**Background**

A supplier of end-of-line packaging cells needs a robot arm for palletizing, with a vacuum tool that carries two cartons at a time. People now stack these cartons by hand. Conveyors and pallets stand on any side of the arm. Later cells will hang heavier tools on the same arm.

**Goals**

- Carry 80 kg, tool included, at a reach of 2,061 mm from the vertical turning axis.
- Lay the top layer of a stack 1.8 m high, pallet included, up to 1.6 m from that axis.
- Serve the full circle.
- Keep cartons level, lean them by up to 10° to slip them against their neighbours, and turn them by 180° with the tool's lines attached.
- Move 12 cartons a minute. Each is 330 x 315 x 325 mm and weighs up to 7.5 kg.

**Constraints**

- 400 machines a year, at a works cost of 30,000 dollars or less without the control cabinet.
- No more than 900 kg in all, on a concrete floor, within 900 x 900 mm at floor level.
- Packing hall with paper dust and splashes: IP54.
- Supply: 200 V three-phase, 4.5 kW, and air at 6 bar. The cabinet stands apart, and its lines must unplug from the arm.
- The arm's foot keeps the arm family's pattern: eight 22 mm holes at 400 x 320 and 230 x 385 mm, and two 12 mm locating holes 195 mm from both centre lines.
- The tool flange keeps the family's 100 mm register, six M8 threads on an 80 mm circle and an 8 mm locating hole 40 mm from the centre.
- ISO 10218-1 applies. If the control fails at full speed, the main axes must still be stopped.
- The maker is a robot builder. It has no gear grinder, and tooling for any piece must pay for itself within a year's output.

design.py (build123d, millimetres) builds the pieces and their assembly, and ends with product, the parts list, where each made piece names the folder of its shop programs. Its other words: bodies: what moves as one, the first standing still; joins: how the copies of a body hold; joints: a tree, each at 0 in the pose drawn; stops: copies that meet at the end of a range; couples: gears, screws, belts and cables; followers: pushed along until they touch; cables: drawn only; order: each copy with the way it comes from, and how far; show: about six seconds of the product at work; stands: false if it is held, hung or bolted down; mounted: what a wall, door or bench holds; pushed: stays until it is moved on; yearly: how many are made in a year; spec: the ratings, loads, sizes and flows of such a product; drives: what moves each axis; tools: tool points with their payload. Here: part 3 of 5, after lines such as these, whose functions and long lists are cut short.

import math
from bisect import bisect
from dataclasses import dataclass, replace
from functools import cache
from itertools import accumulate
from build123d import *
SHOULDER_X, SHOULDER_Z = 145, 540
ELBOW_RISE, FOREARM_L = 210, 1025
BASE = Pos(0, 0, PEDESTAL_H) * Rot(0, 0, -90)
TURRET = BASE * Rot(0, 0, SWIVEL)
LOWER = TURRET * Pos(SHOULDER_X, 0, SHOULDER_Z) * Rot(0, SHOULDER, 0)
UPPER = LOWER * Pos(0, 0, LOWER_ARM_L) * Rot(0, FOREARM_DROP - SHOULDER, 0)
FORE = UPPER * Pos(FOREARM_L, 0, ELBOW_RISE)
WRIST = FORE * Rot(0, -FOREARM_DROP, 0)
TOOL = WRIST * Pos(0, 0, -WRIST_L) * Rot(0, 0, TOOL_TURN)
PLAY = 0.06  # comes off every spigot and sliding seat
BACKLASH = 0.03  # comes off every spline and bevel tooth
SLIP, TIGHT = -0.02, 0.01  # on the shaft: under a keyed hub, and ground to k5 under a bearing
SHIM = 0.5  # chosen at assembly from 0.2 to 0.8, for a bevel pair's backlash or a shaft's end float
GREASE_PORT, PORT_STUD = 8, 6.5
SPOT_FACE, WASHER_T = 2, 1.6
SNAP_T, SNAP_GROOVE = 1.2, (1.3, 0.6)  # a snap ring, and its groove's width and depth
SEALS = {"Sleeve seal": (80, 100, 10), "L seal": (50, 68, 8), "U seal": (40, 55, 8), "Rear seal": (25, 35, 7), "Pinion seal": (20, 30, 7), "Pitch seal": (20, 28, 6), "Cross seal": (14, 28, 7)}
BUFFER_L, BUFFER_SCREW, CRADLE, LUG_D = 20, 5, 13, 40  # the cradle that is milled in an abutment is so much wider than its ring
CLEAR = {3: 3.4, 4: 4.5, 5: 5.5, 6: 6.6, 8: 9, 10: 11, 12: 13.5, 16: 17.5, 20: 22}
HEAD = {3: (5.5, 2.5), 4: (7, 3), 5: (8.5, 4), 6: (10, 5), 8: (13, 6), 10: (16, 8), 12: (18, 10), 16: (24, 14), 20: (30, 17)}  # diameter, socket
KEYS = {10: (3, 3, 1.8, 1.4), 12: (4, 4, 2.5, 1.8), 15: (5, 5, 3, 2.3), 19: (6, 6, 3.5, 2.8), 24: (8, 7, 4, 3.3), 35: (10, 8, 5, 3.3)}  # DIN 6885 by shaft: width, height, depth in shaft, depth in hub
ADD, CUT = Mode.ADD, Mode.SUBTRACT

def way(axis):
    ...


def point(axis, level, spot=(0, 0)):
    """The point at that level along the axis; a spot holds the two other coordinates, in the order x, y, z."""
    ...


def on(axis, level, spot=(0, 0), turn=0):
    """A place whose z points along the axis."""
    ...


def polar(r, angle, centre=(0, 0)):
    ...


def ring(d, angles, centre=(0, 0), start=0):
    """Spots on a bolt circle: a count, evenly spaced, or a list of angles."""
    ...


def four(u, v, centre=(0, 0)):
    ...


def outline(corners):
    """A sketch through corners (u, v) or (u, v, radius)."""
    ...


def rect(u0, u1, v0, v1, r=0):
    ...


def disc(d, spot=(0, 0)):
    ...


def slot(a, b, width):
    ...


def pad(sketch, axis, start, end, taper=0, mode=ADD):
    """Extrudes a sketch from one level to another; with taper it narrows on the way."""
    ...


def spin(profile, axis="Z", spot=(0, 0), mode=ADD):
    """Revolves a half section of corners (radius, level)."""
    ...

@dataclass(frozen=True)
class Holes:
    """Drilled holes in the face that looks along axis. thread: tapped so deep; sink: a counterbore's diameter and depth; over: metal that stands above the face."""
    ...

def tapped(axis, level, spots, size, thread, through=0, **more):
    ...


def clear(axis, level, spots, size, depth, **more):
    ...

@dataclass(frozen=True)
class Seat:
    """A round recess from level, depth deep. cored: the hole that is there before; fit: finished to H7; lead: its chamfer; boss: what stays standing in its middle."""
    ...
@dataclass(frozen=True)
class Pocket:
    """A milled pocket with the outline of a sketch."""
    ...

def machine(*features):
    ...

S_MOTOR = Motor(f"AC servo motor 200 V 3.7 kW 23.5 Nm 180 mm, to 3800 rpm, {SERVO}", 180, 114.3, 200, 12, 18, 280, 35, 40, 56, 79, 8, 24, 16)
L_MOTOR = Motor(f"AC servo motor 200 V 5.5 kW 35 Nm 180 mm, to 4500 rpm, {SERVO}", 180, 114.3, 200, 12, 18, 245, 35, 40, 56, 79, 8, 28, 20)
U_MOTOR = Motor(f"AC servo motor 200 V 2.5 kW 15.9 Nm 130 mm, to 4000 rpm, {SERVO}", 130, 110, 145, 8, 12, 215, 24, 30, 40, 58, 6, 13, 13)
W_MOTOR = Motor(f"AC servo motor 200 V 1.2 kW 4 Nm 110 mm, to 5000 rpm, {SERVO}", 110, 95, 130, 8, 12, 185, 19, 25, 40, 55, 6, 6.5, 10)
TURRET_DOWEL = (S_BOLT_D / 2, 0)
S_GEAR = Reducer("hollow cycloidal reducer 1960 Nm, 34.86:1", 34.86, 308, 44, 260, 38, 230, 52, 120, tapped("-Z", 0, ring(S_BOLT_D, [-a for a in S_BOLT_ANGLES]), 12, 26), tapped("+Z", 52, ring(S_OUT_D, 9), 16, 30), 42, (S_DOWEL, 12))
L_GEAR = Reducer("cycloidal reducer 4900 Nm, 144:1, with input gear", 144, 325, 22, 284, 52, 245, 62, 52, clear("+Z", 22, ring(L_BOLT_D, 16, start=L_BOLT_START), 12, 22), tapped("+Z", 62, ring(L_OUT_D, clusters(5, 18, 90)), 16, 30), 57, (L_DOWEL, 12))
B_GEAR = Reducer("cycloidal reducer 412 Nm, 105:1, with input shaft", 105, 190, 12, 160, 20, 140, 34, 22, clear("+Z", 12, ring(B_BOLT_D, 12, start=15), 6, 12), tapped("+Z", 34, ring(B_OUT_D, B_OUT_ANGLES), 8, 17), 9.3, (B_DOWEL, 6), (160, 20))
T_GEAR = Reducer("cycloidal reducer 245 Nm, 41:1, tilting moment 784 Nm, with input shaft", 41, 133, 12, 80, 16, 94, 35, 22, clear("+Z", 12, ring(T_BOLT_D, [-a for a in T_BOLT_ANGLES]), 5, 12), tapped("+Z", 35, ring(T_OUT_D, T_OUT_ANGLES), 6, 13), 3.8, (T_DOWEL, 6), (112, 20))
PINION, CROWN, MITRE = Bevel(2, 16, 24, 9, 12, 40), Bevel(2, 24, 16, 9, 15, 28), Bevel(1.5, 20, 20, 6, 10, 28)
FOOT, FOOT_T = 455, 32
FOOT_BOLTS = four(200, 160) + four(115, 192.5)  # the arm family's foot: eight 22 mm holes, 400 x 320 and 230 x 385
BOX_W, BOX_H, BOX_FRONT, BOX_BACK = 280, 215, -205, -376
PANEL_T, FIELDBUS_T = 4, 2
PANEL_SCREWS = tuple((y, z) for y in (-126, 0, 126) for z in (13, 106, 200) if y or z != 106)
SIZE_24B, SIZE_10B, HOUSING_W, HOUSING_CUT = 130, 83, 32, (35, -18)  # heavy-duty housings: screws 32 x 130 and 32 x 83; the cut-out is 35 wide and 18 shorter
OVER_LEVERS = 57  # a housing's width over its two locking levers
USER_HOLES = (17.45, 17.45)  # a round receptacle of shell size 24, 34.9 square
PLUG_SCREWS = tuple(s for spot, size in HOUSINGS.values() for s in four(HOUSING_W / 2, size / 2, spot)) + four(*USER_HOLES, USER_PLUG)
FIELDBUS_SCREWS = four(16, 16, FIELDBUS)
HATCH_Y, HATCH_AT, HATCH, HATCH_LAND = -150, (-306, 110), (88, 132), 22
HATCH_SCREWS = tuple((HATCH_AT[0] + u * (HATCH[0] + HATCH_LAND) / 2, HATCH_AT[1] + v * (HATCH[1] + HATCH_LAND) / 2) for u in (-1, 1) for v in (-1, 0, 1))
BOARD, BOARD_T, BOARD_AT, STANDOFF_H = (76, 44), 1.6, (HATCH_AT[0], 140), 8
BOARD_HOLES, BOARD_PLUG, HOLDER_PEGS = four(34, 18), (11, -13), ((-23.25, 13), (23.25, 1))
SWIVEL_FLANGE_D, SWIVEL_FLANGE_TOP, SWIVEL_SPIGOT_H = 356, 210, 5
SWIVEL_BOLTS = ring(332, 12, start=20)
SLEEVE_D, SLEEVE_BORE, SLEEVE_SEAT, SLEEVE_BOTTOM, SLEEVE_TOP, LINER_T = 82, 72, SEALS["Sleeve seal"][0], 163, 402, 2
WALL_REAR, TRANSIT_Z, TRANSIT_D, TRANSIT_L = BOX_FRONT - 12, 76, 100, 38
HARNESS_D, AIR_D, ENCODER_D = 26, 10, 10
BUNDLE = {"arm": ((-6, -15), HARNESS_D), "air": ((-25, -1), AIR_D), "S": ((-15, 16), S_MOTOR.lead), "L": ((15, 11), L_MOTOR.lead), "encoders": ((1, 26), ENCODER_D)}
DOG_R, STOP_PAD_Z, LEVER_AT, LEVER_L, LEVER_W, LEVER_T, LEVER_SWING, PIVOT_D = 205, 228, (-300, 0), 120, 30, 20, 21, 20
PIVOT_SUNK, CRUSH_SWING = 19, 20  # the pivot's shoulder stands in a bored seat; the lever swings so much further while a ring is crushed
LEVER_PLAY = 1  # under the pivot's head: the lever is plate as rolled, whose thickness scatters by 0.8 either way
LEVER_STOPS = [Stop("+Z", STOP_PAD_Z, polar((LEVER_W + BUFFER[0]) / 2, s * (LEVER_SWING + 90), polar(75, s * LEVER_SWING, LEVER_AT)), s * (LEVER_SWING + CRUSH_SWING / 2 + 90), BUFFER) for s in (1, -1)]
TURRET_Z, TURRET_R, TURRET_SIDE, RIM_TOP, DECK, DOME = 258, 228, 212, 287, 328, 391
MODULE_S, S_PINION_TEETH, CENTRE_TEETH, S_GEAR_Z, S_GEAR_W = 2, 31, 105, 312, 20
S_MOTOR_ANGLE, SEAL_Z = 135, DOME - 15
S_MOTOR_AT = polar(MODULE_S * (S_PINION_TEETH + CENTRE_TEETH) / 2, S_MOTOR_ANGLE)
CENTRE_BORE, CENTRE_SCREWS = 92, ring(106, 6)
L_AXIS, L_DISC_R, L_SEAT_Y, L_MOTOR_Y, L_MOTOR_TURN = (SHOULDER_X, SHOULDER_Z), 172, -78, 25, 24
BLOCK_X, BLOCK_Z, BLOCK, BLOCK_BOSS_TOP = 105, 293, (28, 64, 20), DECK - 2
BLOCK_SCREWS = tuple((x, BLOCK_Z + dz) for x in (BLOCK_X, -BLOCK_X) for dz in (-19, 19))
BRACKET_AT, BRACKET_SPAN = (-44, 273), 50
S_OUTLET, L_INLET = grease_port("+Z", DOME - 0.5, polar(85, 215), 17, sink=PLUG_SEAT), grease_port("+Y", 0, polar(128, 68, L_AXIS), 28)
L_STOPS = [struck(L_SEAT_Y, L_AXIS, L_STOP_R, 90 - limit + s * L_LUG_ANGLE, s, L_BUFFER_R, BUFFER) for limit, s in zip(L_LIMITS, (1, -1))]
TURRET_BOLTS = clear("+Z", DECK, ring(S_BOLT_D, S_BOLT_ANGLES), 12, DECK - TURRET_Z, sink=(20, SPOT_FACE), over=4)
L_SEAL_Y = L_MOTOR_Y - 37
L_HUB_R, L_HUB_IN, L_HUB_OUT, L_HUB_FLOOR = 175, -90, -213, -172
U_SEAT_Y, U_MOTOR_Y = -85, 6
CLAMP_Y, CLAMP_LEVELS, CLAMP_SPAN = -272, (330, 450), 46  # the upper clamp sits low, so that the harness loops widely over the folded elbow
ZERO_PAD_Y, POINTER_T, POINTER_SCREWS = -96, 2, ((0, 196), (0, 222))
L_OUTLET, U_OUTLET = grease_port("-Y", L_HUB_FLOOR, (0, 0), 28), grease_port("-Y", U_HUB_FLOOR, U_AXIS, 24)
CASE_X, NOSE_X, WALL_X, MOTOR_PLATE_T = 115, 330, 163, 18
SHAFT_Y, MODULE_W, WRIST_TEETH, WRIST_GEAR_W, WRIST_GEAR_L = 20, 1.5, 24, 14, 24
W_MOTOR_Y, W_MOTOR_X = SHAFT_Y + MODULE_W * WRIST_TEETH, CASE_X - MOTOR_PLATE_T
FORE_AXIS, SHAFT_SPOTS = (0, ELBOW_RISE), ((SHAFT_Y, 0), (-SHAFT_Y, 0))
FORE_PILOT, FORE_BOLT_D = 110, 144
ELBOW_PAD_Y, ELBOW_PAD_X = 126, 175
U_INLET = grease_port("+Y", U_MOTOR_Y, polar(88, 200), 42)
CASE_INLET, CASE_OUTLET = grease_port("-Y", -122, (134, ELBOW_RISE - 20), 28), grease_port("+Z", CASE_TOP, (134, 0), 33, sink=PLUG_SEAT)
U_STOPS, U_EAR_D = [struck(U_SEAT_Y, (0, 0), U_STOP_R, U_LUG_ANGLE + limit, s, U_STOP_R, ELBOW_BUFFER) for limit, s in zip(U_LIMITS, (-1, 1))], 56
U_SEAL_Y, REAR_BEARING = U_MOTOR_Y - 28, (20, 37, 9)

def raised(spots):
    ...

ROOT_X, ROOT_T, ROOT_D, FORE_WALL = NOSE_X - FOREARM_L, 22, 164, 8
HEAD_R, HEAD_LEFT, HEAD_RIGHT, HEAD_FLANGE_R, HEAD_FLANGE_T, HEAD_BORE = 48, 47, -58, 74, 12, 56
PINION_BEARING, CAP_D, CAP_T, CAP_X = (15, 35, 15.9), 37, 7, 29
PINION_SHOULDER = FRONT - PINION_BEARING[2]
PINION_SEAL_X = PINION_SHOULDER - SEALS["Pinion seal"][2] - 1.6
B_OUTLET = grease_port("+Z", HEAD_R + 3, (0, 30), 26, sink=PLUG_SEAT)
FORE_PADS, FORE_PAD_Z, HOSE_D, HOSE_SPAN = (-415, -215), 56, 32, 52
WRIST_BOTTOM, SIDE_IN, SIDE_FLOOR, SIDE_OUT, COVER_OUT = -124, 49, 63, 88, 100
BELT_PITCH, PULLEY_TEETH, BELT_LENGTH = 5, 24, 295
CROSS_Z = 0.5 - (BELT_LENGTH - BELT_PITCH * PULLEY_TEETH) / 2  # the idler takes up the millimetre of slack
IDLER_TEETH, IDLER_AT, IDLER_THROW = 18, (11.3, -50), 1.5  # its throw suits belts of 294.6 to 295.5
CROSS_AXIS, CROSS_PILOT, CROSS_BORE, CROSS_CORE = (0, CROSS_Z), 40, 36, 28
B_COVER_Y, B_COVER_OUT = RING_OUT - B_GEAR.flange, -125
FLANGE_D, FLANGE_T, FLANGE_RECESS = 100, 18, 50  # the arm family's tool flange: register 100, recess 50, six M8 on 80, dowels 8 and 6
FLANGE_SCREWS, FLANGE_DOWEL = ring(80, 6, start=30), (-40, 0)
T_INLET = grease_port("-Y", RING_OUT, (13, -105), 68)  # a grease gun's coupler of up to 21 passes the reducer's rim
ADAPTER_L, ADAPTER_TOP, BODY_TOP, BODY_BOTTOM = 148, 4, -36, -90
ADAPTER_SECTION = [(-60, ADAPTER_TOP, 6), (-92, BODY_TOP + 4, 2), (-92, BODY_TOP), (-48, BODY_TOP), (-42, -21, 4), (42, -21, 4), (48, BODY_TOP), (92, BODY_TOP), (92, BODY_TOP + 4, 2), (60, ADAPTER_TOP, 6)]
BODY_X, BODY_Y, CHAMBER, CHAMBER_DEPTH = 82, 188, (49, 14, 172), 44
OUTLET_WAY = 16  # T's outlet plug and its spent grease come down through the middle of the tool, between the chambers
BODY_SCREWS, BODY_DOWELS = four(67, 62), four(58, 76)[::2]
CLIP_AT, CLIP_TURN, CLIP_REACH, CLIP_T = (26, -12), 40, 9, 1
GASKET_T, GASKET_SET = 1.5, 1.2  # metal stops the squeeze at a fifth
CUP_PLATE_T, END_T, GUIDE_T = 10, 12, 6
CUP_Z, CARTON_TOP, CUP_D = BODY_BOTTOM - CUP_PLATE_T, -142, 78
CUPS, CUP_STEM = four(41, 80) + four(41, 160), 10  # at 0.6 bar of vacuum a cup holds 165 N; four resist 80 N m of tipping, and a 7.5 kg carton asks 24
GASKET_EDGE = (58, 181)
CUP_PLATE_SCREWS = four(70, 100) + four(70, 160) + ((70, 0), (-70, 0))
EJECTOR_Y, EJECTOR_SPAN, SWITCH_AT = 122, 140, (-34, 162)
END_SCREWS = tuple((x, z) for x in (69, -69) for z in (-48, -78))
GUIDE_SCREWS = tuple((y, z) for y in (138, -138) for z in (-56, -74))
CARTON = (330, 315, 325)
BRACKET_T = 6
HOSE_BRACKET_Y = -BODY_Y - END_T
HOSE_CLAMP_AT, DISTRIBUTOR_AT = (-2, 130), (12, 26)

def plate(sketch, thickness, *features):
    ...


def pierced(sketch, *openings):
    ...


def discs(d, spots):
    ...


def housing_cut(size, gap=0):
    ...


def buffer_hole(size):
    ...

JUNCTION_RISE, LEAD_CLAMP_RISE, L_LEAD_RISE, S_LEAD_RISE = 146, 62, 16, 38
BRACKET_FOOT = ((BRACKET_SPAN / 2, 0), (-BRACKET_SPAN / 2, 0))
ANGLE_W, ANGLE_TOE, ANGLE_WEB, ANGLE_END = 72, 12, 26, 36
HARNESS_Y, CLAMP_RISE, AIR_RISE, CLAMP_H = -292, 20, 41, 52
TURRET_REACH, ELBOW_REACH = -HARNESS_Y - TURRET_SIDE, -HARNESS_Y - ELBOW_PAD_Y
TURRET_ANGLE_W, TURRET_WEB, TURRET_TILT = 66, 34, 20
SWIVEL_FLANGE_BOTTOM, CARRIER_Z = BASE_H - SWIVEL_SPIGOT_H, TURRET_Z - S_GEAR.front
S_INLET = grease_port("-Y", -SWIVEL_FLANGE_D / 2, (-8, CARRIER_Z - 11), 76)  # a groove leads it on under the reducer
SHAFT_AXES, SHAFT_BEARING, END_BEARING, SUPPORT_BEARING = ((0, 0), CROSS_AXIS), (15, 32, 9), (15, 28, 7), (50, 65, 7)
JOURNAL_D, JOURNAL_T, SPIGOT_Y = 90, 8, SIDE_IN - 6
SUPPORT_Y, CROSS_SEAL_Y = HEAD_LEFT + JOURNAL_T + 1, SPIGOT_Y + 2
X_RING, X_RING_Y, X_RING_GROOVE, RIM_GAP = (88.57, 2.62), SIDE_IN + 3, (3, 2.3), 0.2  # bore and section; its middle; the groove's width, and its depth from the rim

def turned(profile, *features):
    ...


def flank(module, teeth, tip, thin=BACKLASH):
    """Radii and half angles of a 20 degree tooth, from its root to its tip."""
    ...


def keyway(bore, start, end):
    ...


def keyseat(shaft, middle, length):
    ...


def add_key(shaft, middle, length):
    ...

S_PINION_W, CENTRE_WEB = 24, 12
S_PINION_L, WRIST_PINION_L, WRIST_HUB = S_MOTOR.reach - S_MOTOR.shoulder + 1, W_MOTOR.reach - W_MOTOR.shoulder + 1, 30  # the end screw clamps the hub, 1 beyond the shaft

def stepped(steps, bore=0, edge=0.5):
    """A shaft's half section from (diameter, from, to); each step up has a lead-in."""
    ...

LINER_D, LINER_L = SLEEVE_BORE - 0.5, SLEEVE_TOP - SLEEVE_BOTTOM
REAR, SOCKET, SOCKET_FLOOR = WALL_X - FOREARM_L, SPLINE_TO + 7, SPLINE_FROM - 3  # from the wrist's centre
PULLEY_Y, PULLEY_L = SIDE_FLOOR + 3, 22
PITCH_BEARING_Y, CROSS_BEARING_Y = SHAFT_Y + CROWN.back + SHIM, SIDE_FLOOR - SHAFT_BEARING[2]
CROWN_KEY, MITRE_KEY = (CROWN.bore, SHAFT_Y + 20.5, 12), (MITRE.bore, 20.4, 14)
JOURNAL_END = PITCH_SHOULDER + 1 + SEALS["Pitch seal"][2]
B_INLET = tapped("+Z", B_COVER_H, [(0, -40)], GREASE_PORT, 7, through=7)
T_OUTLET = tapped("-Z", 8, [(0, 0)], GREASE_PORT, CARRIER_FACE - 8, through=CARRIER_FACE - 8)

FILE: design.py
# ================================================================ vacuum tool
ADAPTER_UPPER = [Seat("+Z", ADAPTER_TOP, (0, 0), FLANGE_D + PLAY, ADAPTER_TOP, fit=True, lead=0.5), Holes("+Z", 0, (FLANGE_DOWEL,), 8.05, 11, ream=True),
                 Holes("+Z", 0, T_OUTLET.spots, OUTLET_WAY, 21, through=True)]
ADAPTER_UNDER = [clear("-Z", -21, FLANGE_SCREWS, 8, 21, sink=(15, 9), over=15), tapped("-Z", BODY_TOP, BODY_SCREWS, 8, 17), Holes("-Z", BODY_TOP, BODY_DOWELS, 6.05, 10, ream=True)]
CLIP_THREAD = tapped("+X", ADAPTER_L / 2, [CLIP_AT], 4, 11)


def make_tool_adapter():
    with BuildPart() as adapter:
        pad(outline(ADAPTER_SECTION), "X", -ADAPTER_L / 2, ADAPTER_L / 2)
        machine(*ADAPTER_UPPER, *ADAPTER_UNDER, CLIP_THREAD)
    return adapter.part


def gasket_outline(gap=0):
    x, y = (v - gap for v in GASKET_EDGE)
    return rect(-x, x, -y, y, 11)


def chambers():
    return [rect(-CHAMBER[0], CHAMBER[0], *sorted((s * CHAMBER[1], s * CHAMBER[2])), 11) for s in (1, -1)]


BODY_H, ROOF_T = BODY_TOP - BODY_BOTTOM, BODY_TOP - BODY_BOTTOM - CHAMBER_DEPTH
EJECTOR_SCREWS, SWITCHES = four(EJECTOR_SPAN / 2, EJECTOR_Y), (SWITCH_AT, (-SWITCH_AT[0], -SWITCH_AT[1]))
BODY_UNDER = [Pocket("-Z", BODY_BOTTOM, gasket_outline(), GASKET_SET), *[Pocket("-Z", BODY_BOTTOM + GASKET_SET, c, CHAMBER_DEPTH - GASKET_SET) for c in chambers()],
              clear("-Z", BODY_BOTTOM, BODY_SCREWS, 8, BODY_H, sink=(15, BODY_H - 17)), tapped("-Z", BODY_BOTTOM, CUP_PLATE_SCREWS, 5, 13)]
BODY_UPPER = [tapped("+Z", BODY_TOP, EJECTOR_SCREWS, 5, 11), Holes("+Z", BODY_TOP, BODY_DOWELS, 6, 13, ream=True),
              Holes("+Z", BODY_TOP, ((0, EJECTOR_Y), (0, -EJECTOR_Y)), 8, ROOF_T, through=True), tapped("+Z", BODY_TOP, SWITCHES, 10, ROOF_T, through=ROOF_T),
              Holes("+Z", BODY_TOP, T_OUTLET.spots, OUTLET_WAY, BODY_H - GASKET_SET, through=True)]
BODY_JIG = [tapped(a + "Y", int(a + "1") * BODY_Y, END_SCREWS, 6, 16) for a in "+-"] + [tapped(a + "X", int(a + "1") * BODY_X, GUIDE_SCREWS, 6, 13) for a in "+-"]


def body_outline():
    return rect(-BODY_X, BODY_X, -BODY_Y, BODY_Y)


def make_vacuum_body():
    with BuildPart() as block:
        pad(body_outline(), "Z", BODY_BOTTOM, BODY_TOP)
        machine(*BODY_UNDER, *BODY_UPPER, *BODY_JIG)
    return block.part


def make_tool_gasket():
    return plate(pierced(gasket_outline(0.6), *chambers(), disc(OUTLET_WAY)), GASKET_T)


CUP_PLATE_HOLES = [tapped("+Z", CUP_PLATE_T, CUPS, CUP_STEM, CUP_PLATE_T, through=CUP_PLATE_T), clear("+Z", CUP_PLATE_T, CUP_PLATE_SCREWS, 5, CUP_PLATE_T),
                   Holes("+Z", CUP_PLATE_T, T_OUTLET.spots, OUTLET_WAY, CUP_PLATE_T, through=True),
                   clear("+Z", CUP_PLATE_T, BODY_SCREWS, 8, CUP_PLATE_T)]  # lets a key reach the body's screws, so that the tool comes off closed


def cup_plate_blank():
    return rect(-BODY_X + 0.5, BODY_X - 0.5, -BODY_Y - END_T + 0.5, BODY_Y + END_T - 0.5, 3)


def make_cup_plate():
    return plate(cup_plate_blank(), CUP_PLATE_T, *CUP_PLATE_HOLES)


END_MID = (BODY_TOP + BODY_BOTTOM) / 2
END_PLATE_CUTS = [clear("+Z", END_T, [(x, z - END_MID) for x, z in END_SCREWS], 6, END_T), Pocket("+Z", END_T, rect(-26, 26, -20, -4, 4), 1)]


def end_plate_outline():
    return rect(-BODY_X + 0.5, BODY_X - 0.5, -BODY_H / 2, BODY_H / 2, 3)


def make_end_plate():
    return plate(end_plate_outline(), END_T, *END_PLATE_CUTS)


def guide_blank():
    """The cups draw the cartons up against its lower edge, which keeps them level."""
    windows = [rect(*sorted((s * a, s * b)), -128, -54, 8) for a, b in ((7, 112), (162, 186)) for s in (1, -1)]
    return pierced(rect(-BODY_Y - END_T, BODY_Y + END_T, CARTON_TOP, BODY_TOP - 3, 4), *windows, *[slot((y, -80), (y, -52), CLEAR[6]) for y in (138, -138)])


def make_carton_guide():
    return plate(guide_blank(), GUIDE_T)


HOSE_BRACKET_HOLES = tapped("+Z", BRACKET_T, [(at[0] + s * span / 2, at[1]) for at, span in ((HOSE_CLAMP_AT, HOSE_SPAN), (DISTRIBUTOR_AT, BRACKET_SPAN)) for s in (1, -1)], 6, BRACKET_T, through=BRACKET_T)


def hose_bracket_blank():
    shape = outline([(-BODY_X, BODY_BOTTOM, 4), (BODY_X, BODY_BOTTOM, 4), (BODY_X, -30, 20), (62, 20, 60), (56, 90, 80), (30, 182, 20), (-42, 182, 20), (-70, 40, 30), (-BODY_X, -30, 20)])
    return pierced(shape, *discs(CLEAR[6], END_SCREWS), rect(-52, 44, -30, -6, 10))


def make_hose_bracket():
    return plate(hose_bracket_blank(), BRACKET_T, HOSE_BRACKET_HOLES)


SENSOR_BRACKET_HOLES = [s for s in END_SCREWS if s[0] < 0]


def make_sensor_bracket():
    """Its slot takes an M12 sensor; none is fitted."""
    shape = outline([(-58, -38, 4), (-84, -38, 4), (-112, -92, 14), (-205, -92, 26), (-222, -138, 4), (-80, -138, 4), (-58, -89, 10)])
    return plate(pierced(shape, *discs(CLEAR[6], (*SENSOR_BRACKET_HOLES, (-130, -103), (-170, -103))), slot((-190, -122), (-118, -122), 12.5)), BRACKET_T)


# ================================================================ bought parts
def hexagon(across):
    return outline(list(ring(across / math.cos(math.radians(30)), 6)))


@cache
def make_screw(size, length):
    d, socket = HEAD[size]
    with BuildPart() as screw:
        spin([(0, -length), (size / 2 - 0.4, -length), (size / 2, 0.4 - length), (size / 2, 0), (d / 2, 0), (d / 2, 0.9 * size), (d / 2 - 0.1 * size, size), (0, size)])
        pad(hexagon(socket), "Z", 0.45 * size, size, mode=CUT)
    return screw.part


@cache
def make_ring(bore, d, height):
    return plate(pierced(disc(d), disc(bore)), height)


@cache
def make_dowel(d, length):
    return turned(stepped([(d, 0, length)], edge=d / 10))


@cache
def make_key(shaft, length):
    with BuildPart() as key:
        add_key(shaft, 0, length)
    return key.part


@cache
def make_bearing(bore, d, width, inner):
    r, middle, gap = (bore + 0.32 * (d - bore)) / 2, width / 2, 0 if inner else 0.03
    race = [(r + 10 * gap, 0), (r + 10 * gap, middle - 1.5 - gap), (r + 2 + gap, middle - 1.5 - gap), (r + 2 + gap, middle + 1.5 + gap), (r + 10 * gap, middle + 1.5 + gap), (r + 10 * gap, width)]
    return turned(race + ([(bore / 2, width), (bore / 2, 0)] if inner else [(d / 2 - 0.3, width), (d / 2, width - 0.3), (d / 2, 0.3), (d / 2 - 0.3, 0)]))


@cache
def make_lip_seal(bore, d, width):
    """Its closed back is z = 0; its open side, with the lip, faces +z."""
    b, r = bore / 2, d / 2 + 0.1
    return turned([(r, 0), (r, width), (r - 1.2, width), (r - 1.2, 1.6), (b + 1.8, 1.6), (b + 1.8, width - 1), (b + 0.8, width - 1), (b - 0.2, width - 2.3), (b + 0.6, 2.2), (b + 0.6, 0)])


@cache
def make_snap_ring(bore):
    r = bore / 2 + SNAP_GROOVE[1] - 0.02
    return plate(pierced(disc(2 * r), disc(2 * r - 4.6), rect(0, bore, -3, 3)), SNAP_T)


@cache
def make_o_ring(bore, cord):
    with BuildPart() as seal:
        Torus((bore + cord) / 2, cord / 2)
    return seal.part


def make_x_ring():
    """Drawn as it lies in its groove, with its four lips pressed into the rim and the groove's floor."""
    middle, half = (JOURNAL_D + X_RING_GROOVE[1]) / 2, X_RING[1] / 2
    lips = [(u * half, v * half, 0.35) for u, v in ((1, 0.3), (1, 1), (0.3, 1))]
    quarter = [(half / 2, 0, 0), *lips]
    return turned([(middle + c * u - s * v, s * u + c * v, r) for c, s in ((1, 0), (0, 1), (-1, 0), (0, -1)) for u, v, r in quarter])


@cache
def make_sleeve_grommet():
    r, b = SLEEVE_SEAT / 2 - 0.3, LINER_D / 2 - LINER_T
    return turned([(r, -10), (r + 3, -10), (r + 3, 5, 2), (b, 5, 4), (b, 0), (r, 0)])


def transit_spot(name):
    """A cable keeps its place in the bundle round the bend under the sleeve."""
    x, y = BUNDLE[name][0]
    return y, TRANSIT_Z - x


def make_cable_transit():
    """Four screws spread its rubber against the wall and the cables; it is drawn as one piece, without them"""
    r = TRANSIT_D / 2
    with BuildPart() as transit:
        spin([(0, WALL_REAR - 4), (r + 5, WALL_REAR - 4), (r + 5, WALL_REAR), (r + 1, WALL_REAR), (r + 1, WALL_REAR + TRANSIT_L - 3), (r - 2, WALL_REAR + TRANSIT_L), (0, WALL_REAR + TRANSIT_L)], "X", (0, TRANSIT_Z))
        for name, (_, d) in BUNDLE.items():
            pad(disc(d + 0.2, transit_spot(name)), "X", WALL_REAR - 5, WALL_REAR + TRANSIT_L + 1, mode=CUT)
    return transit.part


@cache
def make_end_cap():
    r = CAP_D / 2 + 0.25
    return turned([(0, CAP_T), (r, CAP_T), (r, 0.8), (r - 0.8, 0), (r - 2, 0), (r - 2, CAP_T - 2), (0, CAP_T - 2)])


PIVOT_L, PIVOT_THREAD = PIVOT_SUNK + LEVER_T + LEVER_PLAY, 22


def make_pivot_screw():
    r = (PIVOT_D - PLAY) / 2
    with BuildPart() as pivot:
        spin([(0, -PIVOT_THREAD), (7.2, -PIVOT_THREAD), (8, 0.8 - PIVOT_THREAD), (8, 0), (r, 0), (r, PIVOT_L), (15, PIVOT_L), (15, PIVOT_L + 13), (14, PIVOT_L + 14), (0, PIVOT_L + 14)])
        pad(hexagon(10), "Z", PIVOT_L + 6, PIVOT_L + 14, mode=CUT)
    return pivot.part


@cache
def make_nipple():
    with BuildPart() as nipple:
        spin([(0, -PORT_STUD), (GREASE_PORT / 2, -PORT_STUD), (GREASE_PORT / 2, 3), (2.2, 5), (3.2, 8), (2, 10.5), (0, 10.5)])
        pad(hexagon(9), "Z", 0, 3)
    return nipple.part


@cache
def make_grease_plug():
    with BuildPart() as screw_plug:
        spin([(0, -PORT_STUD), (GREASE_PORT / 2, -PORT_STUD), (GREASE_PORT / 2, 0), (6, 0), (6, 3.5), (5.5, 4), (0, 4)])
        pad(hexagon(4), "Z", 0, 4, mode=CUT)
    return screw_plug.part


def octagon(across):
    return outline([(*p, across / 16) for p in ring(across / math.cos(math.radians(22.5)), 8, start=22.5)])


def angled_plug(mouth, d, foot):
    """A right-angle plug that stands on a housing at radius foot."""
    pad(rect(-d * 0.6, d * 0.6, mouth.Z - d * 0.55, mouth.Z + d * 0.55, 3), "X", foot, mouth.X - d * 0.3)
    cup = [(d / 2 - 3, mouth.Y - 3), (d / 2 - 5, mouth.Y - 3), (d / 2 - 5, mouth.Y), (0, mouth.Y)]
    spin([(0, d * 0.55), (d / 2, d * 0.55, d / 4), (d / 2, mouth.Y + 14), (d / 2 - 3, mouth.Y + 12), *cup], "Y", (mouth.X, mouth.Z))


@cache
def make_motor(m):
    """Flange, ribbed stator housing, and brake housing with the heads of its tie bolts."""
    stator_end, brake_end, _ = m.levels
    h, collar, band = m.side / 2, m.collar / 2 + 0.1, m.side / 9
    with BuildPart() as motor:
        pad(outline([(*p, band) for p in four(h, h)]), "Z", -m.flange, 0)
        spin([(0, 0), ((m.pilot - PLAY) / 2, 0), ((m.pilot - PLAY) / 2, 3.5), (m.pilot / 2 - 0.6, 4), (0, 4)])
        pad(octagon(m.side - 8), "Z", -m.flange, stator_end)
        for start, end in ((-m.flange, -m.flange - band), (stator_end + band, stator_end)):
            pad(octagon(m.side - 3), "Z", start, end)
        for turn in range(0, 360, 90):
            for v in (-band, 0, band):
                pad(Rot(0, 0, turn) * rect(h - 5, h - 2, v - band / 6, v + band / 6), "Z", -m.flange - band, stator_end + band)
        spin([(0, stator_end), (h - 10, stator_end), (h - 12, brake_end, m.side / 12), (0, brake_end)])
        for spot in ring(0.6 * m.side, 4, start=45):
            pad(disc(m.side / 22, spot), "Z", brake_end + 1, brake_end - m.side / 36)
        angled_plug(m.plugs[0], m.side / 4, h - 16)
        room, air, seat = h - 20, m.side / 4 + 0.6, m.seal_d / 2
        spin([(0, 5), (seat, 5), (seat, 4 - m.seal), (collar, 4 - m.seal), (collar, -m.flange - 2), (air, -m.flange - 2), (air, stator_end + 12), (collar, stator_end + 12), (collar, stator_end),
              (room, stator_end), (room, brake_end + 6), (collar, brake_end + 6), (collar, brake_end - 1), (0, brake_end - 1)], mode=CUT)
        machine(m.holes)
    return motor.part


def motor_seal(m):
    """It sits in the motor's nose and opens away from the brake."""
    return Pos(0, 0, 4 - m.seal) * make_lip_seal(m.collar, m.seal_d, m.seal)


def key_middle(m):
    return m.reach - 3 - m.key / 2, m.key


@cache
def make_rotor(m):
    """Shaft with its key, magnet rotor, brake disc and encoder hub."""
    stator_end, brake_end, _ = m.levels
    r, collar, core, lining = (m.shaft + SLIP) / 2, m.collar / 2, m.side / 4, m.side / 2 - 30
    with BuildPart() as rotor:
        spin([(0, m.reach), (r - 0.6, m.reach), (r, m.reach - 0.6), (r, m.shoulder), (collar, m.shoulder), (collar, -m.flange - 4), (core, -m.flange - 4), (core, stator_end + 14), (collar, stator_end + 14),
              (collar, stator_end - 2), (lining, stator_end - 2), (lining, stator_end - 8), (collar, stator_end - 8), (collar, brake_end - 2), (5, brake_end - 2), (5, brake_end - 12), (0, brake_end - 12)])
        add_key(m.shaft, *key_middle(m))
        machine(m.shaft_thread)
    return rotor.part


@cache
def make_brake(m):
    stator_end, brake_end, _ = m.levels
    return turned(stepped([(m.side - 40, brake_end + 6, stator_end - 8.3)], m.collar + 2))


@cache
def make_encoder(m):
    _, brake_end, end = m.levels
    r, hub = m.side / 4, m.collar / 2 + 1
    with BuildPart() as encoder:
        spin([(hub, brake_end), (r, brake_end), (r - 1, end, 6), (0, end), (0, brake_end - 13), (5.2, brake_end - 13), (5.2, brake_end - 3), (hub, brake_end - 3)])
        angled_plug(m.plugs[1], 18, r - 5)
    return encoder.part


SEAL_CORD, SEAL_GROOVE = 2.5, (2, 3.4)
CARRIER_BACK, COLLAR = 4, 4


def seal_levels(g):
    return (-8, g.flange + 6) if g is B_GEAR else (-3,) if g is T_GEAR else (-8,)


def grease_ways(g):
    return Holes("+Z", g.front + 6, ring(g.bore + 14, 3, start=30), 7, g.front + g.back + 6, through=True)


@cache
def make_reducer_case(g):
    """With the pin ring, the cycloid discs and the crankshafts, which aren't drawn."""
    p, r, rear, front = (g.pilot - PLAY) / 2, g.d / 2, g.bore / 2, g.carrier / 2 + 0.1
    nose = [((g.nose[0] - PLAY) / 2, g.flange), ((g.nose[0] - PLAY) / 2, g.flange + g.nose[1] - 1), (g.nose[0] / 2 - 1, g.flange + g.nose[1]), (front, g.flange + g.nose[1])] if g.nose else [(front, g.flange)]
    with BuildPart() as case:
        spin([(rear, -g.back), (p - 1, -g.back), (p, 1 - g.back), (p, 0), (r, 0), (r, g.flange), *nose,
              (front, CARRIER_BACK + COLLAR), (front + COLLAR, CARRIER_BACK + COLLAR), (front + COLLAR, CARRIER_BACK), (rear, CARRIER_BACK)])
        for z in seal_levels(g):
            spin([(g.pilot / 2 - SEAL_GROOVE[0], z - SEAL_GROOVE[1] / 2), (p + 1, z - SEAL_GROOVE[1] / 2), (p + 1, z + SEAL_GROOVE[1] / 2), (g.pilot / 2 - SEAL_GROOVE[0], z + SEAL_GROOVE[1] / 2)], mode=CUT)
        machine(g.case_holes, grease_ways(g), *[Holes("-Z", 0, (TURRET_DOWEL,), 10, 14)] * (g is S_GEAR))
    return case.part


@cache
def make_reducer_carrier(g):
    r, b, back, top = (g.carrier - PLAY) / 2, g.bore / 2, CARRIER_BACK + 0.05, g.front + 6 * (g is B_GEAR)
    spigot = [((HEAD_BORE - PLAY) / 2, g.front), ((HEAD_BORE - PLAY) / 2, top - 0.5), (HEAD_BORE / 2 - 0.6, top)] if g is B_GEAR else []
    collar = [(r + COLLAR, back), (r + COLLAR, CARRIER_BACK + COLLAR - 0.05), (r, CARRIER_BACK + COLLAR - 0.05)]
    spot, pin = g.dowel
    return turned([(b, back), *collar, (r, g.front - 0.5), (r - 0.5, g.front), *spigot, (b, top)], g.out_holes, grease_ways(g), Holes("+Z", g.front, (spot,), pin, pin + 6),
                  Seat("-Z", back, (0, 0), g.bore + 24, 2), Seat("+Z", top, (0, 0), g.bore + 24, 2))


S_INPUT_TOP = TURRET_Z - S_GEAR_Z
S_INPUT_HOLES = tapped("-Z", S_INPUT_TOP, CENTRE_SCREWS, 6, 14)


def make_swivel_input():
    r, b, pilot = S_GEAR.bore / 2 - 0.1, SLEEVE_D / 2 + 1.5, (CENTRE_BORE + SLIP) / 2
    return turned([(b, S_INPUT_TOP - 8), (pilot - 0.5, S_INPUT_TOP - 8), (pilot, S_INPUT_TOP - 7.5), (pilot, S_INPUT_TOP), (r, S_INPUT_TOP), (r, S_GEAR.front - 6), (b, S_GEAR.front - 6)], S_INPUT_HOLES)


INPUT_END = {L_MOTOR: 128, U_MOTOR: 111}  # from the motor's flange


@cache
def make_input_gear(m, g):
    """The reducer's input gear, in its motor's frame."""
    r, b, c, end = g.bore / 2 - 1, m.shaft / 2, CLEAR[m.end_screw] / 2, INPUT_END[m]
    with BuildPart() as gear:
        spin([(b + 0.5, m.shoulder), (r - 0.6, m.shoulder), (r, m.shoulder + 1.5), (r, end - 1), (r - 1, end), (c, end), (c, m.reach + 1), (b, m.reach + 1), (b, m.shoulder + 0.5)])
        keyway(m.shaft, m.shoulder, m.reach + 1)
    return gear.part


B_INPUT_APEX, T_INPUT_APEX = -B_COVER_Y - SHAFT_Y, WRIST_BOTTOM - CROSS_Z
B_INPUT_END, T_INPUT_END = tapped("+Z", B_INPUT_APEX - CROWN.tip, [(0, 0)], 4, 11), tapped("-Z", T_INPUT_APEX + MITRE.tip, [(0, 0)], 4, 11)
INPUT_KEY_L = 14


def input_key_section(grow=0):
    """Square-ended, so that it bears over its whole length."""
    half = (KEYS[CROWN.bore][0] + grow) / 2
    return rect(-half, half, B_INPUT_END.level - INPUT_KEY_L - 0.4, B_INPUT_END.level - 0.4 * bool(grow))


def make_input_key():
    _, h, sunk, _ = KEYS[CROWN.bore]
    with BuildPart() as key:
        pad(input_key_section(-0.02), "X", CROWN.bore / 2 - sunk, CROWN.bore / 2 - sunk + h)
    return key.part


def make_bend_input():
    shoulder = B_INPUT_APEX - CROWN.back - SHIM
    return turned(stepped([(B_GEAR.bore - 0.2, -B_GEAR.back + 2, shoulder), (CROWN.bore + SLIP, shoulder, B_INPUT_END.level)]), B_INPUT_END, Pocket("+X", CROWN.bore / 2, input_key_section(), KEYS[CROWN.bore][2]))


def make_flange_input():
    shoulder, (bore, middle, length) = T_INPUT_APEX + MITRE.back + SHIM, MITRE_KEY
    return turned(stepped([(MITRE.bore + SLIP, T_INPUT_END.level, shoulder), (T_GEAR.bore - 0.2, shoulder, T_GEAR.front - 4)]), T_INPUT_END, keyseat(bore, T_INPUT_APEX + middle, length))


@cache
def make_bevel(g):
    """Straight teeth, one on +x; the apex is the origin."""
    m, teeth, bore, back, face, (angle, cone, toe) = g.module, g.teeth, g.bore, g.back, g.toe, g.cone
    sin, cos, hub_r = math.sin(angle), math.cos(angle), bore / 2 + 5

    def heel(height, k=1):
        return k * (cone * sin + height * cos), k * (cone * cos - height * sin)

    virtual = teeth / cos
    side = [(r * math.cos(math.pi / virtual - a) - m * virtual / 2, r * math.sin(math.pi / virtual - a)) for r, a in flank(m, virtual, 1.3 * m, 2 * BACKLASH)]

    def gap(k):
        left, right = ([Vector(heel(h, k)[0], s * k * w, heel(h, k)[1]) for h, w in side] for s in (1, -1))
        return Wire([Edge.make_spline(left), Edge.make_line(left[-1], right[-1]), Edge.make_spline(right[::-1]), Edge.make_line(right[0], left[0])])

    with BuildPart() as gear:
        spin([(bore / 2, face), (heel(-1.6 * m, toe)[0], face), heel(m, toe), heel(m), heel(-2 * m), (hub_r, heel(-2 * m)[1]), (hub_r, back), (bore / 2 + 0.4, back), (bore / 2, back - 0.4)])
        with PolarLocations(0, teeth, 180 / teeth):
            add(Solid.make_loft([gap(toe - 0.05), gap(1.05)], ruled=True), mode=CUT)
        keyway(bore, 0, back + 1)
    return gear.part


PULLEY_R, BELT_W, BELT_T = BELT_PITCH * PULLEY_TEETH / math.pi / 2 - 0.57, 15, 1.7


@cache
def make_pulley():
    with BuildPart() as pulley:
        spin([(7.5, 0), (9.5, 0), (9.5, 1), (21.5, 1), (21.5, 2.5), (PULLEY_R, 2.5), (PULLEY_R, 18.5), (21.5, 18.5), (21.5, 20), (9.5, 20), (9.5, PULLEY_L), (7.5, PULLEY_L)])
        for spot in ring(2 * PULLEY_R - 1.2, PULLEY_TEETH):
            pad(disc(3.1, spot), "Z", 2.5, 18.5, mode=CUT)
        keyway(15, -1, PULLEY_L + 1)
    return pulley.part


IDLER_R, IDLER_SEAT = BELT_PITCH * IDLER_TEETH / math.pi / 2 - 0.57, 19.5


def make_idler():
    """A toothed wheel on a ball bearing, on an eccentric bush that its hexagon turns; drawn as one piece without teeth"""
    with BuildPart() as idler:
        spin([(0, 0), (7, 0), (7, 5.5), (IDLER_R, 5.5), (IDLER_R, 21.5), (0, 21.5)])
        pad(hexagon(14), "Z", 21.5, 23.5)
        machine(clear("+Z", 23.5, [(0, IDLER_THROW)], 4, 23.5, sink=(8, 23.5 - IDLER_SEAT)))
    return idler.part


def wrapped(wheels):
    """The outline drawn taut round wheels (centre, radius), which are listed anticlockwise."""
    normals = [math.degrees(math.atan2(b[1] - a[1], b[0] - a[0]) - math.acos((r - s) / math.dist(a, b))) for (a, r), (b, s) in zip(wheels, wheels[1:] + wheels[:1])]
    edges = []
    for k, (at, r) in enumerate(wheels):
        enter, leave, (ahead, s) = normals[k - 1], normals[k], wheels[(k + 1) % len(wheels)]
        edges += [Edge.make_three_point_arc(polar(r, enter, at), polar(r, enter + (leave - enter) % 360 / 2, at), polar(r, leave, at)), Edge.make_line(polar(r, leave, at), polar(s, leave, ahead))]
    return Face(Wire(edges))


def make_belt():
    """Its teeth are left off"""
    back, face = (wrapped([((0, 0), PULLEY_R + t), (CROSS_AXIS, PULLEY_R + t), (IDLER_AT, IDLER_R + t)]) for t in (BELT_T, 0))
    return plate(pierced(back, face), BELT_W)


@cache
def make_clamp(span, *bores):
    """Bores are (diameter, height) along y. The ribs in its two halves squeeze the hose; it is drawn as one piece, without them"""
    with BuildPart() as clamp:
        pad(rect(-span / 2 - 8, span / 2 + 8, -14, 14, 5), "Z", 0, CLAMP_H)
        for d, height in bores:
            pad(disc(d + 0.4, (0, height)), "Y", -15, 15, mode=CUT)
        machine(clear("+Z", CLAMP_H, [(span / 2, 0), (-span / 2, 0)], 6, CLAMP_H))
    return clamp.part


@dataclass(frozen=True)
class Junction:
    """A terminal box that lies on z = 0. glands: each is (face, spot, cable diameter)."""
    size: tuple
    screws: tuple
    glands: tuple
    screw_seat = 12

    def mouth(self, k):
        axis, spot, d = self.glands[k]
        level = {"X": self.size[0] / 2, "Y": self.size[1] / 2, "Z": self.size[2]}[axis[1]] + 6 + d / 4
        return point(axis, int(axis[0] + "1") * level, spot), way(axis)


ALONG_Y, ALONG_X = ((0, BRACKET_SPAN / 2), (0, -BRACKET_SPAN / 2)), BRACKET_FOOT
TURRET_BOX = Junction((66, 96, 44), ALONG_Y, (("-X", (-16, 26), ENCODER_D), ("+Y", (14, 24), 7), ("+Y", (-14, 24), 7)))
ELBOW_BOX = Junction((86, 124, 58), ALONG_Y, (("-Y", (-8, 30), HARNESS_D), ("-Y", (25, 30), AIR_D), ("+X", (-20, 30), HOSE_D),
                                              *[("-X", (v, z), d) for v, m in ((42, U_MOTOR), (0, W_MOTOR), (-42, W_MOTOR)) for z, d in ((18, m.lead), (42, 6))]))
TOOL_BOX = Junction((76, 44, 50), ALONG_X, (("+Y", (HOSE_CLAMP_AT[0] - DISTRIBUTOR_AT[0], CLAMP_H / 2), HOSE_D), *[("-Y", (x, 14), d) for x, d in ((-14, 6), (8, 4), (28, 4))], *[("-Y", (x, 36), d) for x, d in ((19, 6), (-3, 4), (-25, 4))]))


@cache
def make_junction(box):
    x, y, z = box.size
    with BuildPart() as junction:
        pad(rect(-x / 2, x / 2, -y / 2, y / 2, 6), "Z", 0, z)
        fillet(junction.edges().group_by(Axis.Z)[-1], 2.5)
        for k, (axis, spot, d) in enumerate(box.glands):
            tip = box.mouth(k)[0].dot(way("+" + axis[1]))
            pad(disc(d + 6, spot), axis, tip - int(axis[0] + "1") * (10 + d / 4), tip)
        machine(clear("+Z", z, box.screws, 6, z, sink=(12, z - box.screw_seat)))
    return junction.part


MAIN_INSIDE = 34


@cache
def make_housing(size):
    """Its flange bears on z = 0; the shell stands out toward +z, the pins' back shell through the panel. A locking lever lies round each end."""
    half, wide = size / 2, OVER_LEVERS / 2
    with BuildPart() as connector:
        pad(rect(-21.5, 21.5, -half - 5, half + 5, 4), "Z", 0, 5)
        pad(rect(-19, 19, 5.5 - half, half - 5.5, 5), "Z", 5, 28)
        pad(rect(-15, 15, 9.5 - half, half - 9.5, 3), "Z", 14, 28, mode=CUT)
        for turn in (0, 180):
            lever = [(wide, half - 28), (wide, half + 12, 8), (-wide, half + 12, 8), (-wide, half - 28), (5 - wide, half - 28), (5 - wide, half + 7, 3), (wide - 5, half + 7, 3), (wide - 5, half - 28)]
            pad(Rot(0, 0, turn) * outline(lever), "Z", 10, 24)
            for s in (1, -1):
                pad(disc(8, (polar(half - 22, 90 + turn)[1], 17)), "X", s * 18, s * (wide - 2))
        pad(housing_cut(size, 0.5), "Z", -MAIN_INSIDE, 0)
        machine(clear("+Z", 5, four(HOUSING_W / 2, half), 4, 5))
    return connector.part


def make_user_connector():
    with BuildPart() as connector:
        pad(rect(-22.25, 22.25, -22.25, 22.25, 4), "Z", 0, 5)
        spin([(0, -20), (18, -20), (18, 5), (19, 5), (19, 24, 3), (0, 24)])
        machine(clear("+Z", 5, four(*USER_HOLES), 4, 5))
    return connector.part


@cache
def make_air_port():
    with BuildPart() as port:
        pad(hexagon(22), "Z", 0, 14)
        pad(disc(16), "Z", -22, 0)
        pad(disc(8), "Z", -22, 14, mode=CUT)
    return port.part


@cache
def make_air_nut():
    return plate(pierced(hexagon(24), disc(16)), 8)


EARTH_LUG = 18


def make_earth_stud():
    """Its head bears on the inside of the panel, where the paint is left off, and carries the crimp barrel."""
    with BuildPart() as earth:
        spin([(0, -22), (3, -22), (3, EARTH_LUG), (0, EARTH_LUG)])
        pad(hexagon(10), "Z", 0, 4)
        pad(disc(8), "Z", 4, EARTH_LUG)
    return earth.part


@cache
def make_earth_nut():
    return plate(pierced(hexagon(10), disc(6)), 5.2)


@cache
def make_standoff():
    return make_ring(3, 4.2, PANEL_T + STANDOFF_H)


EJECTOR_H, EJECTOR_INLET, VALVE_SOCKET = 32, (52, 0), (-24, 0)
EJECTOR_THREAD = tapped("+Z", EJECTOR_H, [VALVE_SOCKET], 12, 9)

@cache
def make_ejector():
    """Air comes in on top, passes valve and nozzle, and leaves at the rear; it sucks through its foot."""
    with BuildPart() as ejector:
        pad(rect(-77, 77, -22, 22, 4), "Z", 0, EJECTOR_H)
        pad(disc(14, EJECTOR_INLET), "Z", EJECTOR_H, EJECTOR_H + 10)
        pad(disc(4, EJECTOR_INLET), "Z", 11, EJECTOR_H + 10, mode=CUT)
        pad(disc(6, (0, 11)), "X", -56, 55, mode=CUT)
        pad(disc(8, (-54, 11)), "Y", 0, 23, mode=CUT)
        spin([(0, 0), (7.6, 0), (7.6, 1.6), (4, 1.6), (4, 11), (0, 11)], mode=CUT)
        machine(clear("+Z", EJECTOR_H, [(EJECTOR_SPAN / 2, 0), (-EJECTOR_SPAN / 2, 0)], 5, EJECTOR_H, sink=(9.5, 20)), EJECTOR_THREAD)
    return ejector.part


def make_hose_clip():
    """Its loop lies along x, beside the screw."""
    with BuildPart() as clip:
        pad(rect(-5, 5, -5, CLIP_REACH), "Z", 0, 2 * CLIP_T)
        pad(disc(6 + 2 * CLIP_T, (CLIP_REACH, 3.2 + CLIP_T)), "X", -5, 5)
        pad(disc(6.2, (CLIP_REACH, 3.2 + CLIP_T)), "X", -5, 5, mode=CUT)
        machine(clear("+Z", 2 * CLIP_T, [(0, 0)], 4, 2 * CLIP_T))
    return clip.part


SWITCH_H, PLUG_H = 34, 30
SWITCH_THREAD = tapped("+Z", SWITCH_H, [(0, 0)], 12, 9)


@cache
def make_vacuum_switch():
    with BuildPart() as switch:
        spin([(1.5, -10), (5, -10), (5, 0), (8.5, 0), (8.5, SWITCH_H), (0, SWITCH_H), (0, 2), (1.5, 2)])
        pad(hexagon(18), "Z", 0, 8)
        pad(disc(3), "Z", -10, 2, mode=CUT)
        machine(SWITCH_THREAD)
    return switch.part


@cache
def make_sensor_plug():
    return turned([(0, -7), (6, -7), (6, 0), (7.5, 0), (7.5, 20), (4, PLUG_H), (0, PLUG_H)])


@cache
def make_cup():
    """A bellows cup on a hollow stem, its lip pressed on the carton."""
    r, h = CUP_D / 2, CUP_Z - CARTON_TOP
    fold = [(r - 3, -10), (r, -14), (r - 9, -20), (r, -26), (r - 10, -33)]
    return turned([(3, CUP_PLATE_T), (CUP_STEM / 2, CUP_PLATE_T), (CUP_STEM / 2, 0), (13, 0), (13, -6.5), (r - 14, -6.5), *fold, (r, 1.5 - h), (r, -h), (r - 3, -h), *[(x - 3.5, z) for x, z in fold[:0:-1]], (r - 14, -10), (3, -10)])


@cache
def make_carton():
    x, y, z = CARTON
    with BuildPart() as carton:
        pad(rect(-x / 2, x / 2, -y / 2 + 0.5, y / 2 - 0.5, 3), "Z", -z, 0)
        pad(rect(-x / 2 + 4, x / 2 - 4, -y / 2 + 4.5, y / 2 - 4.5), "Z", 4 - z, -4, mode=CUT)
    return carton.part


# ================================================================ places of the drives
def centre(place):
    return list(place.position)


def row(frame, axis, level, spots):
    return [frame * on(axis, level, s) for s in spots]


def along(frame, direction):
    return list((frame * Pos(direction)).position - frame.position)


PANEL_X, HATCH_OUT = BOX_BACK - GASKET_SET - PANEL_T, HATCH_Y - GASKET_SET - PANEL_T
S_REDUCER = on("-Z", TURRET_Z)
L_REDUCER, U_REDUCER = on("-Y", L_SEAT_Y), on("-Y", U_SEAT_Y)
B_REDUCER, T_REDUCER = on("+Y", B_COVER_Y), on("-Z", WRIST_BOTTOM)
S_PLACE = TURRET * on("-Z", DOME, S_MOTOR_AT, 90 - S_MOTOR_ANGLE)
L_PLACE = TURRET * on("-Y", L_MOTOR_Y, L_AXIS, 270 - L_MOTOR_TURN)
U_PLACE = UPPER * on("-Y", U_MOTOR_Y, turn=180)
B_PLACE = UPPER * on("+X", W_MOTOR_X, (-W_MOTOR_Y, ELBOW_RISE), 90)
T_PLACE = UPPER * on("+X", W_MOTOR_X, (W_MOTOR_Y, ELBOW_RISE))
# Each wheel is turned so that a tooth meets a gap.
S_ROTOR = TURRET * on("-Z", DOME, S_MOTOR_AT, 180 - S_MOTOR_ANGLE + 180 / S_PINION_TEETH)
CENTRE = TURRET * Rot(0, 0, S_MOTOR_ANGLE)
B_ROTOR, T_ROTOR = (UPPER * on("+X", W_MOTOR_X, (s * W_MOTOR_Y, ELBOW_RISE), 180 / WRIST_TEETH) for s in (-1, 1))
B_SHAFT, T_SHAFT = FORE * on("+X", 0, (-SHAFT_Y, 0), 180), FORE * on("+X", 0, (SHAFT_Y, 0))
B_INPUT = FORE * B_REDUCER * Rot(0, 0, 180 / CROWN.teeth)
PITCH_SHAFT, CROSS_SHAFT = FORE * on("+Y", 0, turn=180 / CROWN.teeth), WRIST * on("+Y", 0, CROSS_AXIS)
T_INPUT = WRIST * T_REDUCER * Rot(0, 0, 180 / MITRE.teeth)
FLIP, SHAFTS, JOURNAL = Rot(180, 0, 0), (B_SHAFT, T_SHAFT), FORE * on("+Y", 0)
B_APEX, T_APEX, PITCH_APEX = B_INPUT * Pos(0, 0, B_INPUT_APEX) * FLIP, T_INPUT * Pos(0, 0, T_INPUT_APEX), PITCH_SHAFT * Pos(0, 0, SHAFT_Y)
BEVELS = {"Bevel pinion": (PINION, [s * FLIP for s in SHAFTS]), "Bevel gear": (CROWN, [B_APEX, PITCH_APEX]), "Mitre gear": (MITRE, [CROSS_SHAFT, T_APEX])}
BEVEL_WASHERS = [apex * Pos(0, 0, g.toe) * FLIP for g, apexes in BEVELS.values() for apex in apexes]
GEAR_WASHERS = [*(s * Pos(0, 0, REAR - WRIST_GEAR_L) * FLIP for s in SHAFTS), *(r * Pos(0, 0, W_MOTOR.shoulder + WRIST_PINION_L) for r in (B_ROTOR, T_ROTOR))]
S_WASHER = S_ROTOR * Pos(0, 0, S_MOTOR.shoulder + S_PINION_L)
# name: type, sizes, grams, places
BEARINGS = {"Rear": ("6904-2RS", REAR_BEARING, 36, [s * Pos(0, 0, REAR) for s in SHAFTS]),
            "Pinion": ("3202, double-row angular contact,", PINION_BEARING, 66, [s * Pos(0, 0, PINION_SHOULDER) for s in SHAFTS]),
            "Shaft": ("6002-2RS", SHAFT_BEARING, 30, [PITCH_SHAFT * Pos(0, 0, PITCH_BEARING_Y), CROSS_SHAFT * Pos(0, 0, CROSS_BEARING_Y)]),
            "End": ("6902-2RS", END_BEARING, 16, [s * Pos(0, 0, PULLEY_Y + PULLEY_L) for s in (PITCH_SHAFT, CROSS_SHAFT)]),
            "Support": ("6810-2RS", SUPPORT_BEARING, 52, [JOURNAL * Pos(0, 0, SUPPORT_Y)])}
# Each seal is placed by its back, and looks toward its grease.
SEAL_PLACES = {"Sleeve seal": [TURRET * on("-Z", SEAL_Z + SEALS["Sleeve seal"][2])], "L seal": [TURRET * on("-Y", L_SEAL_Y + SEALS["L seal"][2], L_AXIS)], "U seal": [UPPER * on("-Y", U_SEAL_Y + SEALS["U seal"][2])],
               "Rear seal": row(UPPER, "-X", WALL_X + REAR_BEARING[2] + SEALS["Rear seal"][2] + 1, raised(SHAFT_SPOTS[::-1])), "Pinion seal": row(FORE, "+X", PINION_SEAL_X, SHAFT_SPOTS[::-1]),
               "Pitch seal": [FORE * on("-Y", JOURNAL_END)], "Cross seal": [WRIST * on("-Y", CROSS_SEAL_Y + SEALS["Cross seal"][2], CROSS_AXIS)]}
COVER_SHIMS = row(WRIST, "+Y", PULLEY_Y + PULLEY_L + END_BEARING[2], SHAFT_AXES)
STOPS = [(frame, stop) for frame, stops in ((BASE, LEVER_STOPS), (TURRET, L_STOPS), (UPPER, U_STOPS)) for stop in stops]
BUFFERS = [frame * stop.place for frame, stop in STOPS]
LEVER = BASE * Pos(*LEVER_AT, STOP_PAD_Z)
IDLER = WRIST * on("+Y", SIDE_FLOOR, IDLER_AT)

TURRET_PAD = TURRET * on("-Y", -TURRET_SIDE, BRACKET_AT)
TURRET_ANGLE = TURRET_PAD * Rot(0, 0, TURRET_TILT)
ELBOW_ANGLE = UPPER * on("-Y", -ELBOW_PAD_Y, (ELBOW_PAD_X, ELBOW_RISE), -90)
CLAMPS = [TURRET_ANGLE * on("+Y", TURRET_WEB + BRACKET_T, (0, TURRET_REACH), 90), *(LOWER * on("-Y", CLAMP_Y, (0, z)) for z in CLAMP_LEVELS), ELBOW_ANGLE * on("+Y", ANGLE_WEB + BRACKET_T, (0, ELBOW_REACH), 90)]
HOSE_PLATE = TOOL * on("-Y", HOSE_BRACKET_Y)
HOSE_CLAMPS = [FORE * on("+Z", FORE_PAD_Z, (FORE_PADS[0], 0), 90), HOSE_PLATE * Pos(*HOSE_CLAMP_AT, BRACKET_T)]
JUNCTION_PLATE = TURRET * on("+Y", TURRET_SIDE, BRACKET_AT, 180)
TURRET_BOX_AT, ELBOW_BOX_AT, TOOL_BOX_AT = JUNCTION_PLATE * Pos(0, JUNCTION_RISE, BRACKET_T), UPPER * on("+Y", ELBOW_PAD_Y, (ELBOW_PAD_X, ELBOW_RISE)), HOSE_PLATE * Pos(*DISTRIBUTOR_AT, BRACKET_T)
LEAD_CLAMP, CLIP = JUNCTION_PLATE * on("+Z", BRACKET_T, (0, LEAD_CLAMP_RISE), 90), TOOL * on("+X", ADAPTER_L / 2, CLIP_AT, CLIP_TURN)
EJECTORS = [TOOL * Pos(0, s * EJECTOR_Y, BODY_TOP) * Rot(0, 0, 90 - s * 90) for s in (1, -1)]
SWITCH_PLACES = [TOOL * Pos(*s, BODY_TOP) for s in SWITCHES]
PLUG_PLACES = [*(e * Pos(*VALVE_SOCKET, EJECTOR_H) for e in EJECTORS), *(s * Pos(0, 0, SWITCH_H) for s in SWITCH_PLACES)]
B_COVER = WRIST * on("-Y", B_COVER_Y)
# Each grease room has a nipple at one end and an outlet plug at the other, with its gears between: S, L, U, the wrist's spur gears, B with the bevel gears, T.
# Flat machined faces that close a grease room (motor flanges, motor plate, journal, side case and cover, reducer carriers) get liquid gasket
PORTS = [[frame * on(f.axis, f.level, f.spots[0]) * Pos(0, 0, -f.sink[1] if f.sink else 0) for frame, f in pair] for pair in (
    ((BASE, S_INLET), (TURRET, S_OUTLET)), ((TURRET, L_INLET), (LOWER, L_OUTLET)), ((UPPER, U_INLET), (LOWER, U_OUTLET)),
    ((UPPER, CASE_INLET), (UPPER, CASE_OUTLET)), ((B_COVER, B_INLET), (FORE, B_OUTLET)), ((WRIST, T_INLET), (TOOL, T_OUTLET)))]
FOREARM_WASHERS, CARRIER_WASHERS = row(FORE, "+X", ROOT_X + ROOT_T, ring(FORE_BOLT_D, 8, start=22.5)), row(FORE, "+Y", HEAD_RIGHT + HEAD_FLANGE_T, B_GEAR.out_holes.spots)
BOARD_PLACE = BASE * on("+Y", HATCH_OUT + PANEL_T + STANDOFF_H, BOARD_AT)


def pairs(places, span, level):
    return [p * Pos(s * span / 2, 0, level) for p in places for s in (1, -1)]


def motor_screws(m, *places):
    return [s for p in places for s in row(p, "-Z", -m.flange, m.holes.spots)]


# name: size, length, places. All are ISO 4762: the black and the painted ones 12.9, the zinc-plated ones 8.8.
# Those that go into aluminium or bear on it are tightened as 8.8, and engage 1.6 diameters of it or more where they carry the arm or its load.
# All go in with medium thread locker, which also seals the threads that end in a grease room; the L and U input screws have a bonded seal under the head
SCREWS = {
    "Foot bolt": (20, 60, row(BASE, "+Z", FOOT_T + 3, FOOT_BOLTS)),
    "Panel screw": (6, 16, row(BASE, "-X", PANEL_X, PANEL_SCREWS)),
    "Hatch screw": (6, 16, row(BASE, "-Y", HATCH_OUT, HATCH_SCREWS)),
    "Connector screw": (4, 10, row(BASE, "-X", PANEL_X - 5, PLUG_SCREWS)),
    "Fieldbus screw": (4, 8, row(BASE, "-X", PANEL_X - GASKET_SET - FIELDBUS_T, FIELDBUS_SCREWS)),
    "Board screw": (3, 6, row(BOARD_PLACE, "+Z", BOARD_T, BOARD_HOLES)),
    "Buffer screw": (BUFFER_SCREW, 30, [place * Pos(*buffer_hole(stop.size).spots[0], BUFFER_L) for place, (_, stop) in zip(BUFFERS, STOPS)]),
    "S carrier screw": (16, 55, row(BASE, "-Z", SWIVEL_FLANGE_BOTTOM, S_GEAR.out_holes.spots)),
    "Swivel flange screw": (12, 50, row(BASE, "+Z", SWIVEL_FLANGE_TOP, SWIVEL_BOLTS)),
    "Centre gear screw": (6, 20, row(CENTRE, "+Z", S_GEAR_Z + CENTRE_WEB, CENTRE_SCREWS)),
    "Turret screw": (12, 90, row(TURRET, "+Z", DECK - SPOT_FACE, TURRET_BOLTS.spots)),
    "Pinion screw": (8, 20, [S_WASHER * Pos(0, 0, 3)]),
    "Big motor screw": (12, 35, motor_screws(S_MOTOR, S_PLACE, L_PLACE)),
    "Block screw": (10, 25, row(TURRET, "+Y", TURRET_SIDE + BLOCK[2] - 10.5, BLOCK_SCREWS) + row(TURRET, "-Y", 10.5 - TURRET_SIDE - BLOCK[2], BLOCK_SCREWS)),
    "L case screw": (12, 45, row(TURRET * Pos(SHOULDER_X, 0, SHOULDER_Z) * L_REDUCER, "+Z", L_GEAR.flange, L_GEAR.case_holes.spots)),
    "L input screw": (8, 65, [L_PLACE * Pos(0, 0, INPUT_END[L_MOTOR])]),
    "L hub screw": (16, 55, row(LOWER, "-Y", L_HUB_FLOOR, L_GEAR.out_holes.spots)),
    "Pointer screw": (6, 8, row(LOWER, "+Y", ZERO_PAD_Y + POINTER_T, POINTER_SCREWS)),
